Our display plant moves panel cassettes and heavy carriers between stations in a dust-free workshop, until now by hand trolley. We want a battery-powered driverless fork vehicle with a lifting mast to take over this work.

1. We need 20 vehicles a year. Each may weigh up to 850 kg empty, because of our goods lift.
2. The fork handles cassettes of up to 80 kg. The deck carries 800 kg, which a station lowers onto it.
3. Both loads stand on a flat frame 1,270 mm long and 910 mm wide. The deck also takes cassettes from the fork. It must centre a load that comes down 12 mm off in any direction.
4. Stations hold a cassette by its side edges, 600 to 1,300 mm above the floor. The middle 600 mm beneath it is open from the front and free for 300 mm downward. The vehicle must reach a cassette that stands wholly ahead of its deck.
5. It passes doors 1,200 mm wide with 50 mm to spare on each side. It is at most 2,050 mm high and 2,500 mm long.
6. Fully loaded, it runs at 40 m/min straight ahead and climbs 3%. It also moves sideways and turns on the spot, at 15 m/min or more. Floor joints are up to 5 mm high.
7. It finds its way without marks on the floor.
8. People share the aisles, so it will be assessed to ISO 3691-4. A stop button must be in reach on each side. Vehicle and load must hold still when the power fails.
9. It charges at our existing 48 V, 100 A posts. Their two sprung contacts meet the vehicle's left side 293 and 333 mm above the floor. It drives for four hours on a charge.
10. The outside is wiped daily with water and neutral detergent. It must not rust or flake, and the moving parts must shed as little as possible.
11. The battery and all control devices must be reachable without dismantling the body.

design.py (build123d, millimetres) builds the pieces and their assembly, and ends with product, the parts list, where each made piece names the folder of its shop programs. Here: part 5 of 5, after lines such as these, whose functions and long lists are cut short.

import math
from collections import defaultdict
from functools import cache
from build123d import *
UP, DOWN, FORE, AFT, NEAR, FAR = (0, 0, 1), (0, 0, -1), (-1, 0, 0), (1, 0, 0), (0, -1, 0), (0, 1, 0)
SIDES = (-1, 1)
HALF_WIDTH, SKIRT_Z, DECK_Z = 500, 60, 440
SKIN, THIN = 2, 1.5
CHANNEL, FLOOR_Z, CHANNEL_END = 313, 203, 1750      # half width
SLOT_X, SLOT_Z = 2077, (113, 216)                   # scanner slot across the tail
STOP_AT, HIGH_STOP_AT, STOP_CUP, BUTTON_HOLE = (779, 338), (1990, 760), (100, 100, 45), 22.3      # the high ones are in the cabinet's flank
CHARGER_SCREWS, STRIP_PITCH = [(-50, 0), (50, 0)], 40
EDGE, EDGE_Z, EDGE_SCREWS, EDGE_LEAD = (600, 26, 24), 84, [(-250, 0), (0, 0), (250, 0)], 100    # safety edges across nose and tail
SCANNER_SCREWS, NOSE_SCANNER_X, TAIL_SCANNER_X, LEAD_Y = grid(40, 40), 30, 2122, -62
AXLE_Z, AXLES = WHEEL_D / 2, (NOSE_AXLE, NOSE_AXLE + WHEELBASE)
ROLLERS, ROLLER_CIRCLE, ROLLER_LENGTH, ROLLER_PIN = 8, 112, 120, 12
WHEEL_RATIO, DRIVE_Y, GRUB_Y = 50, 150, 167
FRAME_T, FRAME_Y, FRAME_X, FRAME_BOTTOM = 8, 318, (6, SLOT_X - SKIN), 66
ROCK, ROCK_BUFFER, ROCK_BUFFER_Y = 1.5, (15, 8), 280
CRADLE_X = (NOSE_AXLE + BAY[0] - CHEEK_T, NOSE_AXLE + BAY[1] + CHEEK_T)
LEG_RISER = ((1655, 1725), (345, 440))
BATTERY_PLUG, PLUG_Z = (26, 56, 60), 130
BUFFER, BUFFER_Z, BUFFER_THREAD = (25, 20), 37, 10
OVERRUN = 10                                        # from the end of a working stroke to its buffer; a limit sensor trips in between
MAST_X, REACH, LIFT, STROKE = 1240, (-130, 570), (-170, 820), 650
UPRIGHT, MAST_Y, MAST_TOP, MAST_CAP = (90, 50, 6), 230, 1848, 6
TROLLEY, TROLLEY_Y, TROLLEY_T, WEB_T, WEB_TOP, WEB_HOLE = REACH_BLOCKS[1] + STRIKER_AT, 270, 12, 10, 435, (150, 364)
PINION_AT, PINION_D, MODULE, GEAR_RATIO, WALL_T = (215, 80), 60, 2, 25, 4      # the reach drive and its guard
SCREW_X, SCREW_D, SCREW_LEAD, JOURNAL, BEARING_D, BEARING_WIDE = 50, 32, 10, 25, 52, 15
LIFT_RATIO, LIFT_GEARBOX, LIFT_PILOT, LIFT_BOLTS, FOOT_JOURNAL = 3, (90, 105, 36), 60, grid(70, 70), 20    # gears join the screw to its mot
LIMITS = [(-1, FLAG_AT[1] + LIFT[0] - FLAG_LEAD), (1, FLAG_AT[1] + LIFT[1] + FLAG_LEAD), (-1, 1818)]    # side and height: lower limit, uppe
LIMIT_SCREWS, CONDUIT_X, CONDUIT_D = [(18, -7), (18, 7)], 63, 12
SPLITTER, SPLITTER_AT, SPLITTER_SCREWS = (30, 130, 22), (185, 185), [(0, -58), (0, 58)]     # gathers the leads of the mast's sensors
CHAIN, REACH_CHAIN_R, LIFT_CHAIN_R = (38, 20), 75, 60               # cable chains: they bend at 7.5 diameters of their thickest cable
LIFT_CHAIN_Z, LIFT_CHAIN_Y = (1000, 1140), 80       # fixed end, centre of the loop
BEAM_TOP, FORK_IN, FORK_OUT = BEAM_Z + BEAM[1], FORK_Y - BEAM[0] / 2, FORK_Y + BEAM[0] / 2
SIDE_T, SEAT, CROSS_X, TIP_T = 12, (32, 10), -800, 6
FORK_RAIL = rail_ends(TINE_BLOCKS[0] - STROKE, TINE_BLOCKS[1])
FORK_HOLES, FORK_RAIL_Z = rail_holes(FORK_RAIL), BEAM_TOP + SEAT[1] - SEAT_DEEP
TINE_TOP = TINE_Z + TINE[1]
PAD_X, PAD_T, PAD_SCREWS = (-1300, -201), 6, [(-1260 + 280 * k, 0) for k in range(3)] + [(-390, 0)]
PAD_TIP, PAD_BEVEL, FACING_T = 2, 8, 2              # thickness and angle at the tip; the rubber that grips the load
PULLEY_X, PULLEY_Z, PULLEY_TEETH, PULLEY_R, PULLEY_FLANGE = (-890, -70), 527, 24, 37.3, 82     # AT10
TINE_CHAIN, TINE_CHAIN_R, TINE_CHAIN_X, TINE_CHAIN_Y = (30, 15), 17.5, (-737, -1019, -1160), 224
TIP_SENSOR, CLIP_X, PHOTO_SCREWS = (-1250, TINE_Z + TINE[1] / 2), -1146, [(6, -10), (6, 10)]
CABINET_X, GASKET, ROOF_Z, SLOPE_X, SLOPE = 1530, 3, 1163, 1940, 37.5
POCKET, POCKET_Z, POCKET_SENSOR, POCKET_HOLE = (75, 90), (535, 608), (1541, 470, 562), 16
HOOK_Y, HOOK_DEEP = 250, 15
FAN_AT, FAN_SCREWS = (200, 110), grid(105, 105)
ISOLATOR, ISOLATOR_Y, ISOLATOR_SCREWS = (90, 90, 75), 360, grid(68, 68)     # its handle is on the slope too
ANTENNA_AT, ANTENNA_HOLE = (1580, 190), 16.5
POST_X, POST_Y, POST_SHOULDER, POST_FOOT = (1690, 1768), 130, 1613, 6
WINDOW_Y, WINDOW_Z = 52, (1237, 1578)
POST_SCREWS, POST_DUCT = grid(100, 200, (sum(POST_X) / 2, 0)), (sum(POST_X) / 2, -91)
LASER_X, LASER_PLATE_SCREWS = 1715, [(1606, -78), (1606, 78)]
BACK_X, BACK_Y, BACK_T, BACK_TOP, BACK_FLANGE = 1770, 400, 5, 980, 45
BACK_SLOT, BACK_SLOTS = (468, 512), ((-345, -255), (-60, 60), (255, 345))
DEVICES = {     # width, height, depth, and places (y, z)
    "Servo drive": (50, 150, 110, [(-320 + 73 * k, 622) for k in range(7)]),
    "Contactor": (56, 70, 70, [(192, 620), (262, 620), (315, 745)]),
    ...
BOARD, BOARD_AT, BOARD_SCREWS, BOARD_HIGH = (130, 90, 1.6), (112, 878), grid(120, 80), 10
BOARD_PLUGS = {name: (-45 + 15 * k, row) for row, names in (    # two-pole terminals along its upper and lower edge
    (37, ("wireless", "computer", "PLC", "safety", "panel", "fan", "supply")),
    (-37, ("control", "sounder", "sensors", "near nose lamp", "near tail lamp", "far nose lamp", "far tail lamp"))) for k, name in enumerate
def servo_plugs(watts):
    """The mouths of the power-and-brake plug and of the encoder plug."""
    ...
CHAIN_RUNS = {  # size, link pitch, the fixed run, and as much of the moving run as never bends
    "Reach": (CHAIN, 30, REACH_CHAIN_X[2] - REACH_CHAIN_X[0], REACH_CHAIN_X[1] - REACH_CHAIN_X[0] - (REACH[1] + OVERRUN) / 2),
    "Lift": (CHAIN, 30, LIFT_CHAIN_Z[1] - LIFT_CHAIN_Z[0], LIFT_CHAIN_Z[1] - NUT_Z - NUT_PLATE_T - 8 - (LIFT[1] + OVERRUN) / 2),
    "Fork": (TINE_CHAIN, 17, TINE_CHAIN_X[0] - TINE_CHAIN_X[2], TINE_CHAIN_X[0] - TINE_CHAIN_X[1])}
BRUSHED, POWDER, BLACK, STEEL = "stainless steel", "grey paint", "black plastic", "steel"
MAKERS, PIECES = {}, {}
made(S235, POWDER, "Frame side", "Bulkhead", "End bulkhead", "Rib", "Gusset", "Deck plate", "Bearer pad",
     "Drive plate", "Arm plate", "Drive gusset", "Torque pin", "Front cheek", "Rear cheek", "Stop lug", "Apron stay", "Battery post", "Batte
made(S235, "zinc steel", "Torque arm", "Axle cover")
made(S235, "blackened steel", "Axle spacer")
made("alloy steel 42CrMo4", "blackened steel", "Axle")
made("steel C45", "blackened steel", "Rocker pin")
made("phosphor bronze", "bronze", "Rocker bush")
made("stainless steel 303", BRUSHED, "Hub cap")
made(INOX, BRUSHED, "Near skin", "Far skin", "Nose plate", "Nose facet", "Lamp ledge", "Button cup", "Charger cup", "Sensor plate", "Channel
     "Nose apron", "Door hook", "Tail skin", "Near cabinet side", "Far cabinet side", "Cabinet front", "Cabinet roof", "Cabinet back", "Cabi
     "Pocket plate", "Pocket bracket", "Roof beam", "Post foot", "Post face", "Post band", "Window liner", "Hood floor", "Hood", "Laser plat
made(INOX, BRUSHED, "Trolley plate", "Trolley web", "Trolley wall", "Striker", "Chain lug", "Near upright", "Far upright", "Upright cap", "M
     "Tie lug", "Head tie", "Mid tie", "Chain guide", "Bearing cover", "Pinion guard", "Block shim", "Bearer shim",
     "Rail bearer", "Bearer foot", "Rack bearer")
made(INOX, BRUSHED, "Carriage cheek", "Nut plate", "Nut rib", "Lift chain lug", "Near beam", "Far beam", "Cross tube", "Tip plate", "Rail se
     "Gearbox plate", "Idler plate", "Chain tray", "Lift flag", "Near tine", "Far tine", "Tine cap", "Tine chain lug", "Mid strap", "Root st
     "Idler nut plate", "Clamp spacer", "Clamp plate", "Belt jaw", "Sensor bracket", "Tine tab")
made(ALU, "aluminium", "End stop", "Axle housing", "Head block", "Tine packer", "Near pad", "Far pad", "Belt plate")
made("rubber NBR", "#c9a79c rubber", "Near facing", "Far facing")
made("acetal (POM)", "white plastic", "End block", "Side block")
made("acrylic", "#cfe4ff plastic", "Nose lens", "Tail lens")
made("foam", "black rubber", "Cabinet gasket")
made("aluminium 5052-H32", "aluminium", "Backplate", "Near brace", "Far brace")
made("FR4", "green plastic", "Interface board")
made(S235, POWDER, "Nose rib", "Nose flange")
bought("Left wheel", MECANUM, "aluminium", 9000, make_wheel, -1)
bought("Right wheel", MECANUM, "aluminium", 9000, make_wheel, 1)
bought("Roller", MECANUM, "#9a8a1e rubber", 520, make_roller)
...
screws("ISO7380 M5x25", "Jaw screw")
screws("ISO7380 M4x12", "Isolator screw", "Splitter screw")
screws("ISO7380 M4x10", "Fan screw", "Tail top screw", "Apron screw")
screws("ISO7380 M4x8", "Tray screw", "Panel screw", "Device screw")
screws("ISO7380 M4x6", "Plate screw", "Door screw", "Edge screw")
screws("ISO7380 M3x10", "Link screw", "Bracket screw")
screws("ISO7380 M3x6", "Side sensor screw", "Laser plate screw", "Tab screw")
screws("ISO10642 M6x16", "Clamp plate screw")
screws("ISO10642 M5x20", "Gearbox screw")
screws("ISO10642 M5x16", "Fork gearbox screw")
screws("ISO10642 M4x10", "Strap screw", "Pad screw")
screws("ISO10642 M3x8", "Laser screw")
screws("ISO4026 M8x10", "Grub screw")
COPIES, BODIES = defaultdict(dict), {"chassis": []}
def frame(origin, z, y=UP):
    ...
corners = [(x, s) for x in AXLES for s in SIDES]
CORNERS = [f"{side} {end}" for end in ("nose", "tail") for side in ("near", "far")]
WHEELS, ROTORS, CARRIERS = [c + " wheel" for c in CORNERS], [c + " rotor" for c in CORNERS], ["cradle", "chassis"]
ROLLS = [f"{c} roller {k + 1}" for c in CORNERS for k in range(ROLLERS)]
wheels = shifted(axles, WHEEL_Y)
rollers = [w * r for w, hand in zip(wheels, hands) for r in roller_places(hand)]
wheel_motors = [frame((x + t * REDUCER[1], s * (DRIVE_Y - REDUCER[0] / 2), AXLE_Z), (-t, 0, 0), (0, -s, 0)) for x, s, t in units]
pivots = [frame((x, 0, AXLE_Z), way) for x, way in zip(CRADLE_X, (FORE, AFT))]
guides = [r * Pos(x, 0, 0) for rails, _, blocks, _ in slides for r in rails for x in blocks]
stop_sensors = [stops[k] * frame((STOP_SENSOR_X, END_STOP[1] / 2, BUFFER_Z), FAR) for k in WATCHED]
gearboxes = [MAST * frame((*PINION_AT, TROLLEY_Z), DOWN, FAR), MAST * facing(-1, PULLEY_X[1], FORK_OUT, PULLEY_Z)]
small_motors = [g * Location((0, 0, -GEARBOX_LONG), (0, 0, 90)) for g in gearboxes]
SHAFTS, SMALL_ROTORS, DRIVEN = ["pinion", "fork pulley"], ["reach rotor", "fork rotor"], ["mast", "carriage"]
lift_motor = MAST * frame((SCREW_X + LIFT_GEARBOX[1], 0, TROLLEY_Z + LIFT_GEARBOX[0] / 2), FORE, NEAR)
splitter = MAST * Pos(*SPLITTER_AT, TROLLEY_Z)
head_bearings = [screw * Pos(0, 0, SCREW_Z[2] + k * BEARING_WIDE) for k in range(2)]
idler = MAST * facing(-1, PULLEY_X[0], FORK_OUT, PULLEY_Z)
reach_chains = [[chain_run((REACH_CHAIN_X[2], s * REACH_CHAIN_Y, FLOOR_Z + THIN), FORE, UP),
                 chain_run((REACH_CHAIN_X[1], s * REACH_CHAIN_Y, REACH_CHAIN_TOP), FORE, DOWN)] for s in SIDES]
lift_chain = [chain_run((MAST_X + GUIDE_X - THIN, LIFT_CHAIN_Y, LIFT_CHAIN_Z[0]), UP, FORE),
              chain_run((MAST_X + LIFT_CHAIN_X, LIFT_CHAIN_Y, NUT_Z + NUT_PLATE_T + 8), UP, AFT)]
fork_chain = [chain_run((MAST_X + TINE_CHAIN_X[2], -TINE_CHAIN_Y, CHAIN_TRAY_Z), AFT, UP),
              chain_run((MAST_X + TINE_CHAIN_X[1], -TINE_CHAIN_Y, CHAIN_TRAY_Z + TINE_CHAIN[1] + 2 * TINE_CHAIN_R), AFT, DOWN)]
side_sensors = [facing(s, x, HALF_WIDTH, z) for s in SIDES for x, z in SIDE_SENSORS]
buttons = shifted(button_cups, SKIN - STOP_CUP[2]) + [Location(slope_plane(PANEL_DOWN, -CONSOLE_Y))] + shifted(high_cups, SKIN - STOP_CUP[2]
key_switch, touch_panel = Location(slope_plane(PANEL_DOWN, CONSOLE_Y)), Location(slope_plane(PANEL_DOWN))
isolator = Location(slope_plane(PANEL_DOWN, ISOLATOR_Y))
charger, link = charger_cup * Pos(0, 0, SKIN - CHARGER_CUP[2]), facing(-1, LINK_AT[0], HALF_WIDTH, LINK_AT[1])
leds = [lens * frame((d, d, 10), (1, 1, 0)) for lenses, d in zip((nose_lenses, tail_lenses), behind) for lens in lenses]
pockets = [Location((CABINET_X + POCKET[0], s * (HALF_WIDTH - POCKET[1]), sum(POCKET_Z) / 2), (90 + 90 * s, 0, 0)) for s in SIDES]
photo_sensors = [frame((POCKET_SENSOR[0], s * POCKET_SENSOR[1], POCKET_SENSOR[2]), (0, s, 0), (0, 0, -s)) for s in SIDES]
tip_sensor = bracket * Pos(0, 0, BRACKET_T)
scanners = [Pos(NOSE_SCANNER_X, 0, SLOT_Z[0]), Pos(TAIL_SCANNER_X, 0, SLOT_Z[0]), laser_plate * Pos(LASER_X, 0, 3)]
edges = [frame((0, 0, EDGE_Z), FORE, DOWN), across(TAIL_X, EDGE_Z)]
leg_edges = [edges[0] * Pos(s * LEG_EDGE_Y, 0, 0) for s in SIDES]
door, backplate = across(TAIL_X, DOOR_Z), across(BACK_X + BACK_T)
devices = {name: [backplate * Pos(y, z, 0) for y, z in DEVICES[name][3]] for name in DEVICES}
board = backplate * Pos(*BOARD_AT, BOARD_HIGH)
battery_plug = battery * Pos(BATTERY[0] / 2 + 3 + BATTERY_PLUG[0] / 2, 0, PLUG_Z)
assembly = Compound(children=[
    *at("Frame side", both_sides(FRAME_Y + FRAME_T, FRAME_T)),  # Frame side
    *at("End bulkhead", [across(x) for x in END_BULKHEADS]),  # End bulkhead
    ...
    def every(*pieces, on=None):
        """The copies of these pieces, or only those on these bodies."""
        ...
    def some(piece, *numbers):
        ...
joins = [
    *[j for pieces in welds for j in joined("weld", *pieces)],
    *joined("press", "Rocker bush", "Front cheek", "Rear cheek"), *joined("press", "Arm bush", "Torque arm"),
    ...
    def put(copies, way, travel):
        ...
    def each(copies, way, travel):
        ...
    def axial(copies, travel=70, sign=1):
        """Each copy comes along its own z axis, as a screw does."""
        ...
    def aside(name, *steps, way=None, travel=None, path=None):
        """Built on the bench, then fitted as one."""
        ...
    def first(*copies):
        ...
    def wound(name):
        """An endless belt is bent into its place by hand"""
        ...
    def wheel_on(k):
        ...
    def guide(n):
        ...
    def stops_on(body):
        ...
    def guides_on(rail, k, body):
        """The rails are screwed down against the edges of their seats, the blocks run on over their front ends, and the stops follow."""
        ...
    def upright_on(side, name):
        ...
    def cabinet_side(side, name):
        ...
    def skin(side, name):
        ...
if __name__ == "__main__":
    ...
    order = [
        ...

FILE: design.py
        *aside("shelf", first("Battery shelf-1"), put(every("Battery stop"), UP, 50), way=AFT, travel=400), *axial(every("Shelf screw"), 30),
        *aside("apron", first("Nose apron-1"), axial(["Skin grommet-1"], 25), put(["Scanner-1"], FORE, 100), axial(some("Scanner screw", 1, 2, 3, 4)),
               axial(["Safety edge-1"], 30), axial(some("Edge screw", 1, 2, 3)), way=FORE, travel=100), *axial(every("Apron screw")),
        *aside("tray", first("Channel tray-1"), put(every("Reach chain"), UP, 250), axial(every("Short chain screw", on=["chassis"])), way=UP, travel=400),
        *axial(every("Tray screw")), *guides_on("Reach rail", 0, "chassis"),
        *put(["Rack-1"], UP, 250), *axial(every("Rack screw")), *put(every("Block shim", on=["mast"]), UP, 200),
        *aside("mast", first("Trolley plate-1"), put(["Trolley wall-1"], UP, 200), put(every("Trolley web"), UP, 200), put(["Pinion guard-1"], DOWN, 50),
               put(every("Chain lug"), UP, 100), axial(every("Striker", on=["mast"]), 30),
               [{"put": every("Lift gearbox", "Lift gearbox sleeve", "Lift gearbox input"), "path": [[0, 0, 5], [-400, 0, 0]]}], axial(every("Lift gearbox screw")),
               put(["Big servo-5", "Big servo rotor-5"], AFT, 150), axial(every("Lift motor screw")),
               upright_on(-1, "Near upright"), upright_on(1, "Far upright"), put(every("Head tie", "Mid tie"), AFT, 100),
               axial(every("Tie washer")), axial(every("Foot screw", "Tie screw")),
               put(["Gearbox-1", "Gearbox shaft-1", "Gearbox input-1"], UP, 250), axial(every("Gearbox screw")), put(["Pinion-1"], DOWN, 50),
               put(["Shaft washer-1"], DOWN, 30), axial(["Shaft screw-1"]), put(["Small servo-1", "Small servo rotor-1"], UP, 150),
               axial(every("Servo screw", on=["mast"])), axial(every("Lift buffer"), 30), put(["Sensor splitter-1"], UP, 200), axial(every("Splitter screw")),
               way=UP, travel=300),
        *axial(every("Trolley screw")), *put(every("Reach chain end"), FORE, 80), *axial(every("Chain screw", on=["mast"])),
        *aside("carriage", first("Carriage cheek-1"), put(["Nut plate-1"], FAR, 50), put(["Nut rib-1"], FORE, 300), put(["Carriage cheek-2"], FAR, 50),
               put(["Lift chain lug-1"], UP, 320), put(["Near beam-1"], NEAR, 50), put(["Idler nut plate-1"], FORE, 560),
               put(["Cross tube-1"], UP, 100), put(["Far beam-1"], FAR, 50), axial(every("Striker", on=["carriage"]), 30),
               put(["Tip plate-1"], FORE, 50), put(every("Rail seat"), UP, 50), put(every("Gearbox plate", "Chain tray"), NEAR, 120), axial(every("Lift flag")),
               axial(every("Block shim", on=["carriage"]), 60, -1), *[axial(guide(n), 60, -1) for n in range(5, 9)], axial(every("Carriage screw"), 85),
               [{"put": ["Gearbox-2", "Gearbox shaft-2", "Gearbox input-2"], "path": [[0, 125, 0], [0, 0, -120]]}], axial(every("Fork gearbox screw")),
               [{"put": ["Small servo-2", "Small servo rotor-2"], "path": [[0, 35, 0], [0, 0, -120]]}], axial(every("Servo screw", on=["carriage"]), 30),
               put(["Drive pulley-1"], NEAR, 60), put(["Shaft washer-2"], NEAR, 40), axial(["Shaft screw-2"]), put(["Idler plate-1"], NEAR, 60),
               axial(every("Idler washer")), axial(every("Idler plate screw")), put(every("Idler pulley", "Idler sleeve"), NEAR, 60), axial(["Idler screw-1"]), wound("Fork belt-1"),
               guides_on("Fork rail", 2, "carriage"), put(["Fork chain-1"], UP, 100), axial(every("Short chain screw", on=["carriage"]), 8),
               put(["Lift chain end-1"], UP, 400), axial(every("Chain screw", on=["carriage"])), way=UP, travel=1400),
        *stops_on("mast"), *put(every("Ball screw", "Ball nut"), UP, 1600), *axial(every("Nut screw")), *put(["Head block-1"], UP, 120), *axial(every("Head screw")),
        *[s for n in (1, 2) for s in put([f"Head bearing-{n}", f"Head bearing inner-{n}"], UP, 90)], *put(["Lock nut-1"], UP, 60), *put(["Bearing cover-1"], UP, 60),
        *axial(every("Cover screw")), *axial(every("Guide spacer"), 30),
        *aside("chain guide", first("Chain guide-1"), put(["Lift chain-1"], FORE, 50), axial(every("Short chain screw", on=["mast"])), way=AFT, travel=60), *axial(every("Guide screw")),
        *put(["Belt jaw-1"], NEAR, 70), {"put": ["Belt plate-1"], "path": [[0, 0, -6], [0, -70, 0]]}, *axial(every("Jaw screw"), 30), *put(every("Tine packer"), UP, 100),
        *aside("near tine", first("Near tine-1"), axial(some("Tine cap", 1, 2), 30), put(some("Striker", 7, 8), DOWN, 40), put(every("Tine chain lug", "Clamp spacer"), NEAR, 50), way=UP, travel=100),
        *aside("far tine", first("Far tine-1"), axial(some("Tine cap", 3, 4), 30), put(some("Striker", 9, 10), DOWN, 40), way=UP, travel=100),
        *axial(every("Tine screw")), *put(["Fork chain end-1"], NEAR, 80), *axial(every("Short chain screw", on=["tines"])),
        *put(every("Mid strap", "Root strap"), UP, 50), *axial(every("Strap screw", "Strap dowel")),
        *put(every("Near pad", "Far pad"), UP, 50), *axial(every("Pad screw")), *put(every("Near facing", "Far facing"), UP, 50),
        *put(["Clamp plate-1"], NEAR, 70), *axial(every("Clamp screw", "Clamp plate screw")),
        *axial(every("Clamp dowel", "Jaw dowel"), 30),      # each hole is reamed through both pieces and pinned before the next; belt and rails are covered
        *put(every("Sensor bracket", "Tine tab", "Cable clip"), NEAR, 60), *axial(every("Bracket screw", "Tab screw")),
        *put(["Photo sensor-3"], NEAR, 60), *axial(every("Sensor screw", on=["tines"])),
        *skin(-1, "Near skin"), *skin(1, "Far skin"), *axial(every("Deck screw")), *put(every("End block", "Side block"), UP, 100),
        *axial(every("Block sleeve")), *axial(every("Load block screw")),
        *aside("backplate", first("Backplate-1"), axial(every("Brace nut"), 20), way=UP, travel=50), *axial(every("Backplate screw")),
        *put(every("Near brace", "Far brace"), UP, 550), *axial(every("Brace screw")),
        *put(every(*DEVICES, "Board spacer"), AFT, 250), *axial(every("Device screw")), *put(["Interface board-1"], AFT, 250), *axial(every("Board screw")),
        *put(every("Cabinet gasket", "Gasket spacer"), UP, 50),
        *aside("cabinet", first("Cabinet front-1"), put(some("Pocket plate", 1, 4), AFT, 100), put(every("Pocket bracket"), UP, 700), put(every("Pocket wall"), AFT, 100),
               put(some("Pocket plate", 2, 3), AFT, 100), cabinet_side(-1, "Near cabinet side"), cabinet_side(1, "Far cabinet side"),
               aside("back", first("Cabinet back-1"), axial(every("Clinch nut")[-6:], 20), way=AFT, travel=50), put(every("Roof beam"), UP, 50),
               aside("roof", first("Cabinet roof-1"), axial(every("Clinch nut")[-10:-6], 20), way=UP, travel=200), axial(every("Thin grommet"), 30),
               aside("post", first("Post foot-1"), put(["Post face-2"], UP, 30), put(every("Post band"), FORE, 120), each(every("Window liner"), FORE, 120),
                     put(["Post face-1"], FORE, 50), put(["Hood floor-1"], UP, 30), put(["Hood-1"], UP, 130),
                     aside("laser", first("Laser plate-1"), axial(["Hood grommet-1"], 20), put(["Scanner-3"], UP, 30), axial(every("Laser screw")), path=[[0, 0, 3], [-200, 0, 0]]),
                     axial(every("Laser plate screw")), way=UP, travel=30),
               axial(every("Post screw")), axial(["Post grommet-1"], 30), axial(some("Photo sensor", 1, 2), 60), axial(every("Sensor screw", on=["chassis"])),
               put(["Tail lens-1"], (1, -1, 0), 90), put(["Tail lens-2"], (1, 1, 0), 90), axial(some("LED module", 3, 4), 100),
               axial(["Touch panel-1", *some("Button guard", 3, 4, 5), "Key switch-1"], 80), axial(some("Stop button", 3, 4, 5), 80), axial(some("Contact block", 3, 4, 5, 6), 60, -1), axial(every("Panel screw")),
               axial(["Isolator handle-1", "Antenna-1"], 40), axial(["Isolator-1"], 40, -1), axial(every("Isolator screw", "Antenna nut"), 30),
               way=UP, travel=700),
        *axial(every("Cabinet screw")), *[s for k in range(4) for s in wheel_on(k)],
        *aside("door", first("Cabinet door-1"), put(every("Door hook", "Fan"), FORE, 40), axial(every("Fan screw")), path=[[0, 0, HOOK_DEEP + 1], [60, 0, 0]]), *axial(every("Door screw")),
        {"put": ["Battery-1"], "path": [[0, 0, FRAME_T + 1], [420, 0, 0]]}, *axial(every("Battery screw")), {"put": ["Battery plug-1"], "path": [[0, 0, 14], [150, 0, 0]]},
        *aside("tail skin", first("Tail skin-1"), axial(["Skin grommet-2"], 25), put(["Scanner-2"], AFT, 100), axial(some("Scanner screw", 5, 6, 7, 8)),
               axial(["Safety edge-2"], 30), axial(some("Edge screw", 4, 5, 6)), way=AFT, travel=100), *axial(every("Tail screw", "Tail top screw"), 100),
    ]

    # ------------------------------------------------------------ axes

    def hinge(name, on_body, moves, place, **more):
        return {"name": name, "type": "hinge", "on": on_body, "moves": moves, "at": list(place.position), "axis": list(place.z_axis.direction), **more}

    def slide(name, on_body, moves, place, way):
        return {"name": name, "type": "slide", "on": on_body, "moves": moves, "at": list(place.position), "axis": list(way), "range": RANGES[name]}

    def unit(follows, drive, ratio, a, b):
        return {"follows": follows, "drive": drive, "ratio": ratio, "between": [a, b], "unit": True}

    pulley_r = PULLEY_TEETH * 10 / math.tau
    RANGES = {name: [low - OVERRUN, high + OVERRUN] for name, (low, high) in (("reach", REACH), ("lift", LIFT), ("tines", (0, STROKE)))}
    joints = [
        hinge("rocker", "chassis", "cradle", pivots[1], range=[-ROCK, ROCK], holds_by="load"),     # keeps all four wheels on an uneven floor
        *[hinge(w, CARRIERS[k // 2], w, frame(wheels[k].position, NEAR)) for k, w in enumerate(WHEELS)],
        *[hinge(r, CARRIERS[k // 2], r, wheel_motors[k]) for k, r in enumerate(ROTORS)],
        *[hinge(r, WHEELS[k // ROLLERS], r, rollers[k]) for k, r in enumerate(ROLLS)],
        slide("reach", "chassis", "mast", guides[0], FORE),
        slide("lift", "mast", "carriage", guides[4], UP),
        slide("tines", "carriage", "tines", guides[8], FORE),
        *[hinge(name, body, name, place) for names in (SHAFTS, SMALL_ROTORS) for name, body, place in zip(names, DRIVEN, gearboxes)],
        hinge("ball screw", "mast", "ball screw", head_bearings[0]), hinge("lift rotor", "mast", "lift rotor", lift_motor),
        hinge("idler", "carriage", "idler", idler)]
    couples = [
        *[unit(r, w, WHEEL_RATIO, f"Reducer input-{k + 1}", f"Reducer sleeve-{k + 1}") for k, (r, w) in enumerate(zip(ROTORS, WHEELS))],
        unit("pinion", "reach", math.degrees(2 / PINION_D), "Pinion-1", "Rack-1"),
        *[unit(r, s, GEAR_RATIO, f"Gearbox input-{k + 1}", f"Gearbox shaft-{k + 1}") for k, (r, s) in enumerate(zip(SMALL_ROTORS, SHAFTS))],
        unit("ball screw", "lift", -360 / SCREW_LEAD, "Ball screw-1", "Ball nut-1"),
        unit("lift rotor", "ball screw", LIFT_RATIO, "Lift gearbox input-1", "Lift gearbox sleeve-1"),
        {"follows": "fork pulley", "drive": "tines", "ratio": math.degrees(1 / pulley_r), "between": ["Drive pulley-1", "Belt jaw-1"], "belt": "Fork belt-1"},
        {"follows": "idler", "drive": "fork pulley", "between": ["Idler pulley-1", "Drive pulley-1"], "belt": "Fork belt-1"}]

    def drive(joint, servo, n, gain, speed):
        """gain: what one N m of the motor gives at the joint, after 8% of losses; the big motors briefly give 2.5 times their rating, the small ones are held to it."""
        rated = {"Big servo": 2.4, "Small servo": 1.27}[servo] * gain * 0.92
        return {"joint": joint, "by": [f"{servo}-{n}", f"{servo} rotor-{n}"], "rated": round(rated), "peak": round((2.5 if servo == "Big servo" else 1) * rated), "speed": speed, "brake": True}

    # ------------------------------------------------------------ cables

    WIRE_X, SLOT = 1925, sum(BACK_SLOT) / 2                    # wiring plane before the devices; height of the backplate's slots
    DUCT_X, DROP_X = CHANNEL_END - 25, (CHANNEL_END + BACK_X) / 2      # ways down into the channel, and behind its end wall to under its floor

    def cable(d, *runs, finish="black rubber"):
        """Each run is a body and the corners of the way on it; they are rounded to three diameters."""
        through = []
        for body, *corners in runs:
            p = [Vector(c) for c in corners]
            ways = [(b - a).normalized() for a, b in zip(p, p[1:])]
            way = [(p[0], ways[0])]
            for before, corner, after, u, v in zip(p, p[1:], p[2:], ways, ways[1:]):
                back = min(3 * d * math.tan(math.radians(u.get_angle(v)) / 2), 0.48 * (corner - before).length, 0.48 * (after - corner).length)
                way += [(corner - u * back, u), (corner + v * back, v)] if back > 1 else [(corner, v)]
            through += [[body, [round(c, 1) for c in spot], [round(c, 3) for c in heading]] for spot, heading in [*way, (p[-1], ways[-1])]]
        return {"d": d, "finish": finish, "through": through}

    def lead(place, *points):
        return [(place * Pos(point)).position for point in points]

    def terminal(name, k=0, edge=-1, y=0, out=0):
        """From a device's upper or lower terminal strip out to the wiring plane."""
        w, h, d, _ = DEVICES[name]
        return lead(devices[name][k], *[(y, edge * (h / 2 - 14), z) for z in (d + 8, WIRE_X + out - BACK_X)])

    def board_plug(name, out=0):
        return lead(board, *[(*BOARD_PLUGS[name], z) for z in (BOARD[2], WIRE_X + out - BACK_X - BOARD_HIGH)])

    def isolator_pole(pole, edge):
        """Plus (0) or minus (1), on the battery's side (-1) or the load's (1)."""
        return lead(isolator, *[(SIDES[pole] * 20, edge * 25, -SKIN - ISOLATOR[2] - out) for out in (0, 75)])

    def wire(d, a, b, finish="black rubber"):
        return cable(d, ("chassis", *a, *b[::-1]), finish=finish)

    def motor_plug(place, watts, k, out):
        x, y, z = servo_plugs(watts)[k]
        return lead(place, (x, y + out, z), (x, y, z))

    def from_drive(n, k):
        """Power and brake (k = 0) or encoder (k = 1) of drive n."""
        return terminal("Servo drive", n, -1, 20 * k - 10, 12 * k)

    def down_riser(x, y, z):
        return [(WIRE_X, y, SLOT), (x, y, SLOT), (x, y, z)]

    def wheel_cable(n, k):
        """Forward between the tail's motors; a power cable swings across the middle, for a wide bend into its plug."""
        side, nose = corners[n][1], n < 2
        out, plug = motor_plug(wheel_motors[n], 750, k, (62, 35)[k])
        y, z = (side * (35, 43)[k], 112) if nose else (out.Y, AXLE_Z + (12 * side, 30)[k])
        start = ("chassis", *from_drive(n, k), *down_riser(DROP_X, y, z))
        if nose:
            return cable(SERVO_LEADS[750][k], (*start, (CRADLE_X[1] + 30, y, z)), ("cradle", (CRADLE_X[1] - 4, y, z), (CRADLE_X[1] - 35, y, z), out + (0, 0, 12 * side), plug))
        return cable(SERVO_LEADS[750][k], (*start, (out.X, y, z), plug))

    def under_floor(d, start, side, end):
        """Between the motors and through the bulkheads, to nose or tail."""
        lane = [(DROP_X, 11, 92), (1880, 11, 100), (1897, 40, 108), (2020, 40, 108)] if end[0].X > DROP_X else [
            (DROP_X, 11, 92), (1520, 11, 92), (1480, 40, 130), (610, 40, 130), (545, 40, 130), (535, 11, 92), (150, 11, 100), (132, 38, 112), (90, 38, 112)]
        lane = [(x, side * y, z) for x, y, z in lane]
        return cable(d, ("chassis", *start, *down_riser(*lane[0]), *lane[1:], *end))

    def in_chain(places, name, y, z):
        """The ways through a chain's fixed run and, back again, through its moving run; y counts as in the fixed run."""
        size, link, fixed, moving = CHAIN_RUNS[name]
        return lead(places[0], (-30, y, z), (fixed, y, z)), lead(places[1], (moving, -y, z), (-18, -y, z))

    def on_mast(*points):
        return [Vector(p) + (MAST_X, 0, 0) for p in points]

    def to_trolley(start, side, y):
        """From the cabinet through the reach chain and the web of that side: a run on the chassis, and the start of one on the mast."""
        fixed, moving = in_chain(reach_chains[side > 0], "Reach", y, CHAIN[1] / 2)
        x, z = WEB_HOLE[0] - side * y, WEB_HOLE[1]
        return (("chassis", *start, *down_riser(DUCT_X, fixed[0].Y, fixed[0].Z), *fixed), ("mast", *moving, *on_mast((x, moving[0].Y, z), (x, side * 200, z))))

    def to_carriage(mast, y):
        fixed, moving = in_chain(lift_chain, "Lift", y, CHAIN[1] / 2)
        return (*mast, (fixed[0].X, fixed[0].Y, WEB_TOP - 35), *fixed), ("carriage", *moving, (moving[0].X, moving[0].Y, PULLEY_Z))

    def mast_motor_cable(n, k, place, watts):
        """Power runs in the near chain and signals in the far one, each in one layer."""
        chassis, mast = to_trolley(from_drive(n, k), SIDES[k], CHAIN_LANES[k][n - 4])
        out, plug = motor_plug(place, watts, k, 62)
        over = [(out.X, SIDES[k] * 150, WEB_TOP - 45), (out.X, out.Y, WEB_TOP - 45)] if (n, k) != (5, 0) else []
        return cable(SERVO_LEADS[watts][k], chassis, (*mast, *over, out, plug))

    def fork_motor_cable(k):
        chassis, mast = to_trolley(from_drive(6, k), SIDES[k], CHAIN_LANES[k][2])
        mast, carriage = to_carriage(mast, (-11, -3)[k])
        out, plug = motor_plug(small_motors[1], 400, k, 50)
        return cable(SERVO_LEADS[400][k], chassis, mast, (*carriage, (out.X, LIFT_CHAIN_Y, PULLEY_Z), out, plug))

    def port(k):
        return lead(splitter, *[(0, 14 * k - 42, SPLITTER[2] + out) for out in (0, 45)])

    def sensor_tail(place, out):
        return lead(place, (26 + out, 0, 6), (26, 0, 6))

    def trunk_cable():
        chassis, mast = to_trolley(terminal("PLC", y=40), 1, CHAIN_LANES[1][3])
        return cable(7, chassis, (*mast, *port(6)[::-1]))

    def fork_lead(k):
        """To the tip sensor and to the tines' two limit sensors; these leads are rated for bends of 5 diameters."""
        mast, carriage = to_carriage(("mast", *port(3 + k)), 4 + 4 * k)
        inside, front, y = 8 - FORK_IN + SIDE_T, FORK_RAIL[0] - 68, -FORK_OUT - 6
        along = on_mast((-190, LIFT_CHAIN_Y + 10, 540), (-330, inside, 540), (front, inside, 540))
        if k:
            way = along if k == 1 else on_mast((-120, 100, 565), (-120, 100, FORK_RAIL_Z + BUFFER_Z))
            return cable(3, mast, (*carriage, *way, *sensor_tail(stop_sensors[1 + k], 20)))
        fixed, moving = in_chain(fork_chain, "Fork", 0, TINE_CHAIN[1] / 2)
        return cable(3, mast, (*carriage, *along, *on_mast((front, inside, fixed[0].Z), (front, -TINE_CHAIN_Y, fixed[0].Z)), *fixed),
                     ("tines", *moving, *on_mast((CLIP_X + 30, y, TIP_SENSOR[1]), (CLIP_X - 20, y, TIP_SENSOR[1])), *lead(tip_sensor, (60, 0, 6), (10.5, 0, 6))), finish="light grey rubber")

    def limit_cable(k):
        side, z = LIMITS[k]
        y, low = side * (MAST_Y + CONDUIT_D / 2), LIMITS[0][1]
        rise = [(CONDUIT_X, y, low), (CONDUIT_X, y, z)] if z > low else []
        return cable(4, ("mast", *port(k), *on_mast((130, 130, 380), (130, y, 380), (130, y, low), *rise, (26, y, z))))

    def reach_limit_cable(k):
        side, end = SIDES[k], sensor_tail(stop_sensors[k], (20, 12)[k])
        floor = [(DUCT_X, -160, FLOOR_Z + 4), (end[0].X, -160, FLOOR_Z + 4)] if side < 0 else [(end[0].X, 160, end[0].Z)]
        return cable(4, ("chassis", *terminal("PLC", y=26 + 6 * k), *down_riser(DUCT_X, side * 50, WEB_TOP), *floor, *end))

    def chain_loop(places, name, bodies, y):
        """The part of a cable chain that rolls, as two strands side by side"""
        high = CHAIN_RUNS[name][0][1]
        fixed, moving = in_chain(places, name, y, high / 2)
        along = places[0].x_axis.direction
        return {"d": high, "finish": BLACK, "through": [[body, list(spot + along * 0.5), list(along * way)] for body, spot, way in zip(bodies, (fixed[1], moving[0]), (1, -1))]}

    def leg_cable(d, start, side, lane, end):
        """Down through the deck and along a leg; lane is the cable's y and z in the ribs' windows."""
        y, z, x = side * lane[0], lane[1], sum(LEG_RISER[0]) / 2
        return cable(d, ("chassis", *start, (WIRE_X, side * 325, SLOT), (BACK_X - 30, side * 325, SLOT), (x, y, SLOT), (x, y, z), (end[0].X, y, z), *end))

    def inward(place, z, back=40, y=0):
        return lead(place, (0, y, z - back), (0, y, z))

    SERVO_LEADS, RED, BLUE, GREEN = {750: (10, 5), 400: (8, 5)}, "red rubber", "blue rubber", "green rubber"
    CHAIN_LANES = ((-11, 0, 11), (-12, -5, 2, 11))     # across the near and the far chain: reach, lift, tines, sensors
    poles = [lead(battery_plug, (0, y, BATTERY_PLUG[2]), (0, y, BATTERY_PLUG[2] + 140)) for y in (17, -17, 0)]
    strips = [inward(charger, -16, 50, s * STRIP_PITCH / 2) for s in SIDES]
    scanner_leads = [lead(p, (x, -25, z), (x, LEAD_Y, z)) for p, x, z in zip(scanners, (0, 0, 10), (AXLE_Z - SLOT_Z[0], AXLE_Z - SLOT_Z[0], 25))]

    # Supply, all from the 48 V 80 Ah battery (150 A) through its quick plug, the 125 A main fuse and the isolator, 35 mm2:
    #   48 V drive rail: two contactors in series, the second closing only after the precharge unit has filled the drives through 22 ohm;
    #     fuse block, 30 A for each 4 mm2 lead to seven drives of 25 A, 60 A peak in the motor (4.6 kW of motors in all).
    #     The wheels at peak torque and full speed draw 130 A, and the mast and tines move only at rest or at creep speed.
    #   48 V charging: strips in the near side, 25 mm2 leads, contactor 3, which closes only when the docking link answers
    #   24 V 15 A control rail: branch fuse, converter (the key switch turns it on and off), interface board;
    #     there fused for computer, PLC, safety controller, wireless, panel, fan and sensors
    #   24 V for the drives' logic and the seven brakes (5 A): converter, 6.3 A logic fuse, then two cores from drive to drive
    # Drives 1-4: wheels; 5: reach; 6: lift; 7: tines. Each feeds its motor and 24 V brake by one cable and reads its encoder by another.
    # Safety controller: five stop buttons, key switch, four safety edges, nose and tail scanners, eight side sensors; it works the contactors, the precharge
    #   and the drives' torque-off line. No scanner sees the flanks, so it holds sideways travel and turning to 0.3 m/s, with the sounder on.
    # PLC: drives and battery on CAN, two pocket sensors, a limit sensor at each end of reach, lift and tines, headroom sensor, tip sensor, docking link,
    #   charging contactor; it switches the four lamps and the sounder through the board, and stops a lift whose current shows more than 100 kg on the fork.
    # Computer: it navigates by the nose and tail scanners, whose data the safety controller passes on, and by the hood scanner's view fore and aft;
    #   wireless client with its antenna on the roof, touch panel, PLC.
    cables = [
        wire(12, poles[0], terminal("Main fuse"), RED), wire(12, terminal("Main fuse", 0, 1, 6, 45), isolator_pole(0, -1), RED), wire(12, poles[1], isolator_pole(1, -1), BLUE),
        wire(12, isolator_pole(0, 1), terminal("Contactor", 1, 1, 0, 45), RED), wire(12, terminal("Contactor", 1, -1, -10), terminal("Contactor", 0, -1, -10), RED),
        wire(12, terminal("Contactor", 0, 1), terminal("Fuse block", 0, 1, 135), RED), wire(12, isolator_pole(1, 1), terminal("Fuse block", 0, 1, 110, 45), BLUE),
        wire(4, terminal("Contactor", 0, -1, 12, 20), terminal("Precharge unit", 0, -1, 0, 20), RED), wire(4, terminal("Precharge unit", 0, 1, -12), terminal("Fuse block", 0, 1, 122), RED),
        wire(4, terminal("Safety controller", 0, 1, 24, 30), terminal("Precharge unit", 0, 1, 12, 30)),
        *[wire(5, terminal("Fuse block", 0, -1, 40 * n + 12 * k - 126), terminal("Servo drive", n, 1, 12 * k - 12), (RED, BLUE)[k]) for n in range(7) for k in (0, 1)],
        leg_cable(10, terminal("Contactor", 2, -1, -10, 75), -1, (392, 293), strips[0]), leg_cable(10, terminal("Fuse block", 0, 1, 90, 90), -1, (392, 333), strips[1]),
        wire(10, terminal("Contactor", 2, 1, 10, 20), terminal("Contactor", 1, 1, 14, 20), RED),
        wire(4, terminal("Contactor", 1, 1, -10), terminal("Branch fuse"), RED), wire(4, terminal("Branch fuse", 0, 1, 0, 20), terminal("Converter", 0, 1, 4, 20), RED),
        wire(4, terminal("Fuse block", 0, 1, 75), terminal("Converter", 0, -1, -22), BLUE), wire(4, terminal("Converter", 0, 1, 24), terminal("Logic fuse", 0, 1), RED),
        wire(4, terminal("Logic fuse", 0, -1, 0, 36), terminal("Servo drive", 6, -1, -18, 36), RED),
        wire(4, terminal("Converter", 0, -1, -10, 42), terminal("Servo drive", 6, -1, 18, 42), BLUE),
        wire(4, terminal("Converter", 0, 1, -8, 20), inward(key_switch, -48, 30, 10)[::-1]),
        *[wire(5, terminal("Servo drive", n, -1, 18), terminal("Servo drive", n + 1, -1, -18)) for n in range(6)],
        wire(6, terminal("Converter", 0, 1, -22), board_plug("supply")),
        *[wire(5, board_plug(plug), terminal(name, 0, 1, 14)) for plug, name in (
            ("wireless", "Wireless client"), ("computer", "Navigation computer"), ("PLC", "PLC"), ("safety", "Safety controller"), ("sounder", "Sounder"))],

        wire(5, board_plug("control"), terminal("PLC", 0, 1, 40, 12)), wire(5, board_plug("sensors"), terminal("PLC", 0, 1, 52, 12)),
        wire(4, board_plug("fan"), lead(door, (FAN_AT[0], FAN_AT[1] + 58, -25), (FAN_AT[0], FAN_AT[1] + 58, -70))),
        wire(5, board_plug("panel", 20), inward(touch_panel, -35, 40, 20)[::-1]), wire(6, terminal("Navigation computer", 0, 1, 50, 20), inward(touch_panel, -35, 40, -20)[::-1]),
        wire(6, terminal("Navigation computer", 0, 1, -20), terminal("Wireless client", 0, -1, -35)), wire(6, terminal("Navigation computer", 0, -1, 50), terminal("PLC", 0, -1, -56)),
        wire(6, terminal("Navigation computer", 0, 1, 30, 35), terminal("Safety controller", 0, 1, -27, 35)),
        cable(5, ("chassis", *terminal("Wireless client", 0, 1, 35, 45), (WIRE_X + 45, ANTENNA_AT[1], BACK_TOP + 60), (*ANTENNA_AT, BACK_TOP + 60), (*ANTENNA_AT, ROOF_Z - 14))),
        wire(5, terminal("PLC", 0, 1, -20), terminal("Safety controller", 0, 1, -20)), wire(5, terminal("PLC", 0, 1, -40, 30), poles[2]),
        wire(4, terminal("PLC", 0, 1, 28, 24), terminal("Contactor", 2, 1, -15, 24)),
        *[wire(4, terminal("Safety controller", 0, -1, 20 + 6 * k, 20), terminal("Contactor", k, 1, -18, 20)) for k in (0, 1)],
        wire(5, terminal("PLC", 0, -1, -46, 12), terminal("Servo drive", 0, 1, 10, 12), GREEN), wire(5, terminal("Safety controller", 0, -1, 12, 12), terminal("Servo drive", 6, 1, 17, 12), GREEN),
        *[wire(5, terminal("Servo drive", n, 1, 17, 12), terminal("Servo drive", n + 1, 1, 10, 12), GREEN) for n in range(6)],
        *[wheel_cable(n, k) for n in range(4) for k in (0, 1)],
        *[mast_motor_cable(n, k, place, watts) for n, place, watts in ((4, small_motors[0], 400), (5, lift_motor, 750)) for k in (0, 1)],
        fork_motor_cable(0), fork_motor_cable(1), trunk_cable(), *map(fork_lead, range(3)), *map(limit_cable, range(len(LIMITS))), reach_limit_cable(0), reach_limit_cable(1),
        cable(CONDUIT_D, ("mast", *on_mast(*[(CONDUIT_X, -MAST_Y - CONDUIT_D / 2, z) for z in (LIMITS[0][1] + 20, LIMITS[2][1] - 15)]))),      # conduit round the headroom sensor's lead
        *[chain_loop(places, name, bodies, s * 7) for s in SIDES for places, name, bodies in (
            *[(chain, "Reach", ("chassis", "mast")) for chain in reach_chains], (lift_chain, "Lift", ("mast", "carriage")), (fork_chain, "Fork", ("carriage", "tines")))],
        *[leg_cable(4, terminal("Safety controller", y=-28 + 6 * k, out=24), SIDES[k // 4], (364, 330 + 6 * (k % 4)), inward(p, -24, 60)) for k, p in enumerate(side_sensors)],
        *[leg_cable(4, terminal("Safety controller", y=22 + 6 * k, out=36), s, (364, 354), inward(leg_edges[k], -10, 25)) for k, s in enumerate(SIDES)],
        leg_cable(4, terminal("PLC", y=12, out=24), -1, (376, 360), inward(link, 0)),
        *[leg_cable(5, terminal("Safety controller", y=-26 + 7 * k), s, (376, STOP_AT[1] + 8), inward(buttons[k], -48, 20)) for k, s in enumerate(SIDES)],
        *[wire(5, terminal("Safety controller", 0, 1, 8 * k - 8, 20), inward(p, -48, 30)[::-1]) for k, p in enumerate((buttons[2], key_switch))],
        *[wire(5, terminal("Safety controller", 0, 1, 21 * k - 14, 60), inward(buttons[3 + k], -48, 30)[::-1]) for k in (0, 1)],
        *[leg_cable(4, board_plug(CORNERS[k] + " lamp", 36), s, (376, 370), lead(leds[k], (0, 0, 40), (0, 0, 8))) for k, s in enumerate(SIDES)],
        *[wire(4, board_plug(CORNERS[k] + " lamp", 36), lead(leds[k], (0, 0, 8), (0, 0, 60))) for k in (2, 3)],
        *[cable(4, ("chassis", *terminal("PLC", y=18 + 6 * k, out=24), (WIRE_X, s * 310, SLOT), (BACK_X - 40, s * 310, SLOT),
                    *lead(pockets[k], (-POCKET_HOLE, 50, 0), (-POCKET_HOLE, -30, 0)), *lead(photo_sensors[k], (48, 0, 6), (10.5, 0, 6)))) for k, s in enumerate(SIDES)],
        *[under_floor(6, terminal("Safety controller", y=10 * k - 10), -1, lead(scanners[k], ((55, -75)[k], LEAD_Y, AXLE_Z - SLOT_Z[0])) + scanner_leads[k][::-1]) for k in (0, 1)],
        *[under_floor(4, terminal("Safety controller", y=6 - 10 * k, out=12), 1, [Vector(x, 45, 100), *inward(edges[k] * Pos(EDGE_LEAD, 0, 0), -10, 25)]) for k, x in enumerate((70, SLOT_X + 5))],
        cable(6, ("chassis", *terminal("Navigation computer", 0, 1, 64), (WIRE_X, POST_DUCT[1], 1115), (*POST_DUCT, 1115), (*POST_DUCT, WINDOW_Z[1]),
                  (LASER_X + 10, LEAD_Y, POST_SHOULDER + 8), *scanner_leads[2][::-1]))]

    product = {
        "name": "Stainless reach-fork AGV on Mecanum wheels",
        "yearly": 20,
        "pieces": PIECES,
        "bodies": BODIES,
        "joins": joins,
        "joints": joints,
        "couples": couples,
        "bends": [["Fork belt-1", "Belt plate-1"]],     # the belt's teeth stay in the plate's grooves and travel with it
        # The controller brakes each slide by its absolute encoder; past its stroke a limit sensor trips, and then steel meets two buffers of 12 J
        "stops": [{"joint": joint, "at": end, "between": pair} for joint, end, pair in (
            ("rocker", -ROCK, ["Buffer-1", "Stop lug-1"]), ("rocker", ROCK, ["Buffer-2", "Stop lug-2"]),
            ("reach", RANGES["reach"][0], ["Striker-2", "Stop buffer-2"]), ("reach", RANGES["reach"][1], ["Striker-1", "Stop buffer-1"]),
            ("lift", RANGES["lift"][0], ["Carriage cheek-1", "Lift buffer-1"]), ("lift", RANGES["lift"][1], ["Striker-5", "Stop buffer-5"]),
            ("tines", RANGES["tines"][0], ["Striker-8", "Stop buffer-8"]), ("tines", RANGES["tines"][1], ["Striker-7", "Stop buffer-7"]))],
        "drives": [
            *[drive(w, "Big servo", k + 1, WHEEL_RATIO, 276) for k, w in enumerate(WHEELS)],
            drive("reach", "Small servo", 1, GEAR_RATIO * 2000 / PINION_D, 375),
            drive("lift", "Big servo", 5, LIFT_RATIO * math.tau * 1000 / SCREW_LEAD, 100),
            drive("tines", "Small servo", 2, GEAR_RATIO * 1000 / pulley_r, 480)],
        "rolls": {"along": list(FORE), "wheels": [[w, *every("Roller", on=ROLLS[k * ROLLERS:][:ROLLERS])] for k, w in enumerate(WHEELS)]},
        "cables": cables,
        "tools": [{"on": "Near pad-1", "at": [MAST_X - 680, 0, TINE_TOP + PAD_T + FACING_T], "payload_kg": 80}],
        # The chassis bears 800 kg, which a station sets on the blocks; the fork handles only cassettes of 80 kg
        "carries": [{"on": every("End block", "Side block"), "newtons": 7850}],
        "order": order,
        "tolerances": {"together": [["Clamp plate", "Clamp spacer"], ["Clamp plate", "Belt jaw"]]},
        "show": [
            {"move": {"roll": 500, "lift": 620}, "seconds": 1.4}, {"move": {"reach": REACH[1], "tines": STROKE}, "seconds": 1.2},
            {"move": {"lift": 720}, "seconds": 0.5}, {"move": {"reach": REACH[0], "tines": 0}, "seconds": 1.2},
            {"move": {"lift": LIFT[0]}, "seconds": 1.2}, {"move": {"roll": 0, "lift": 0, "reach": 0}, "seconds": 1.2}],
        "spec": {"size": [None, 2 * HALF_WIDTH, MAST_TOP], "volts": 48,
                 "loads": [{"on": pad, "newtons": 400, "way": list(DOWN)} for pad in every("Near pad", "Far pad")],
                 "grams": 655000},
    }
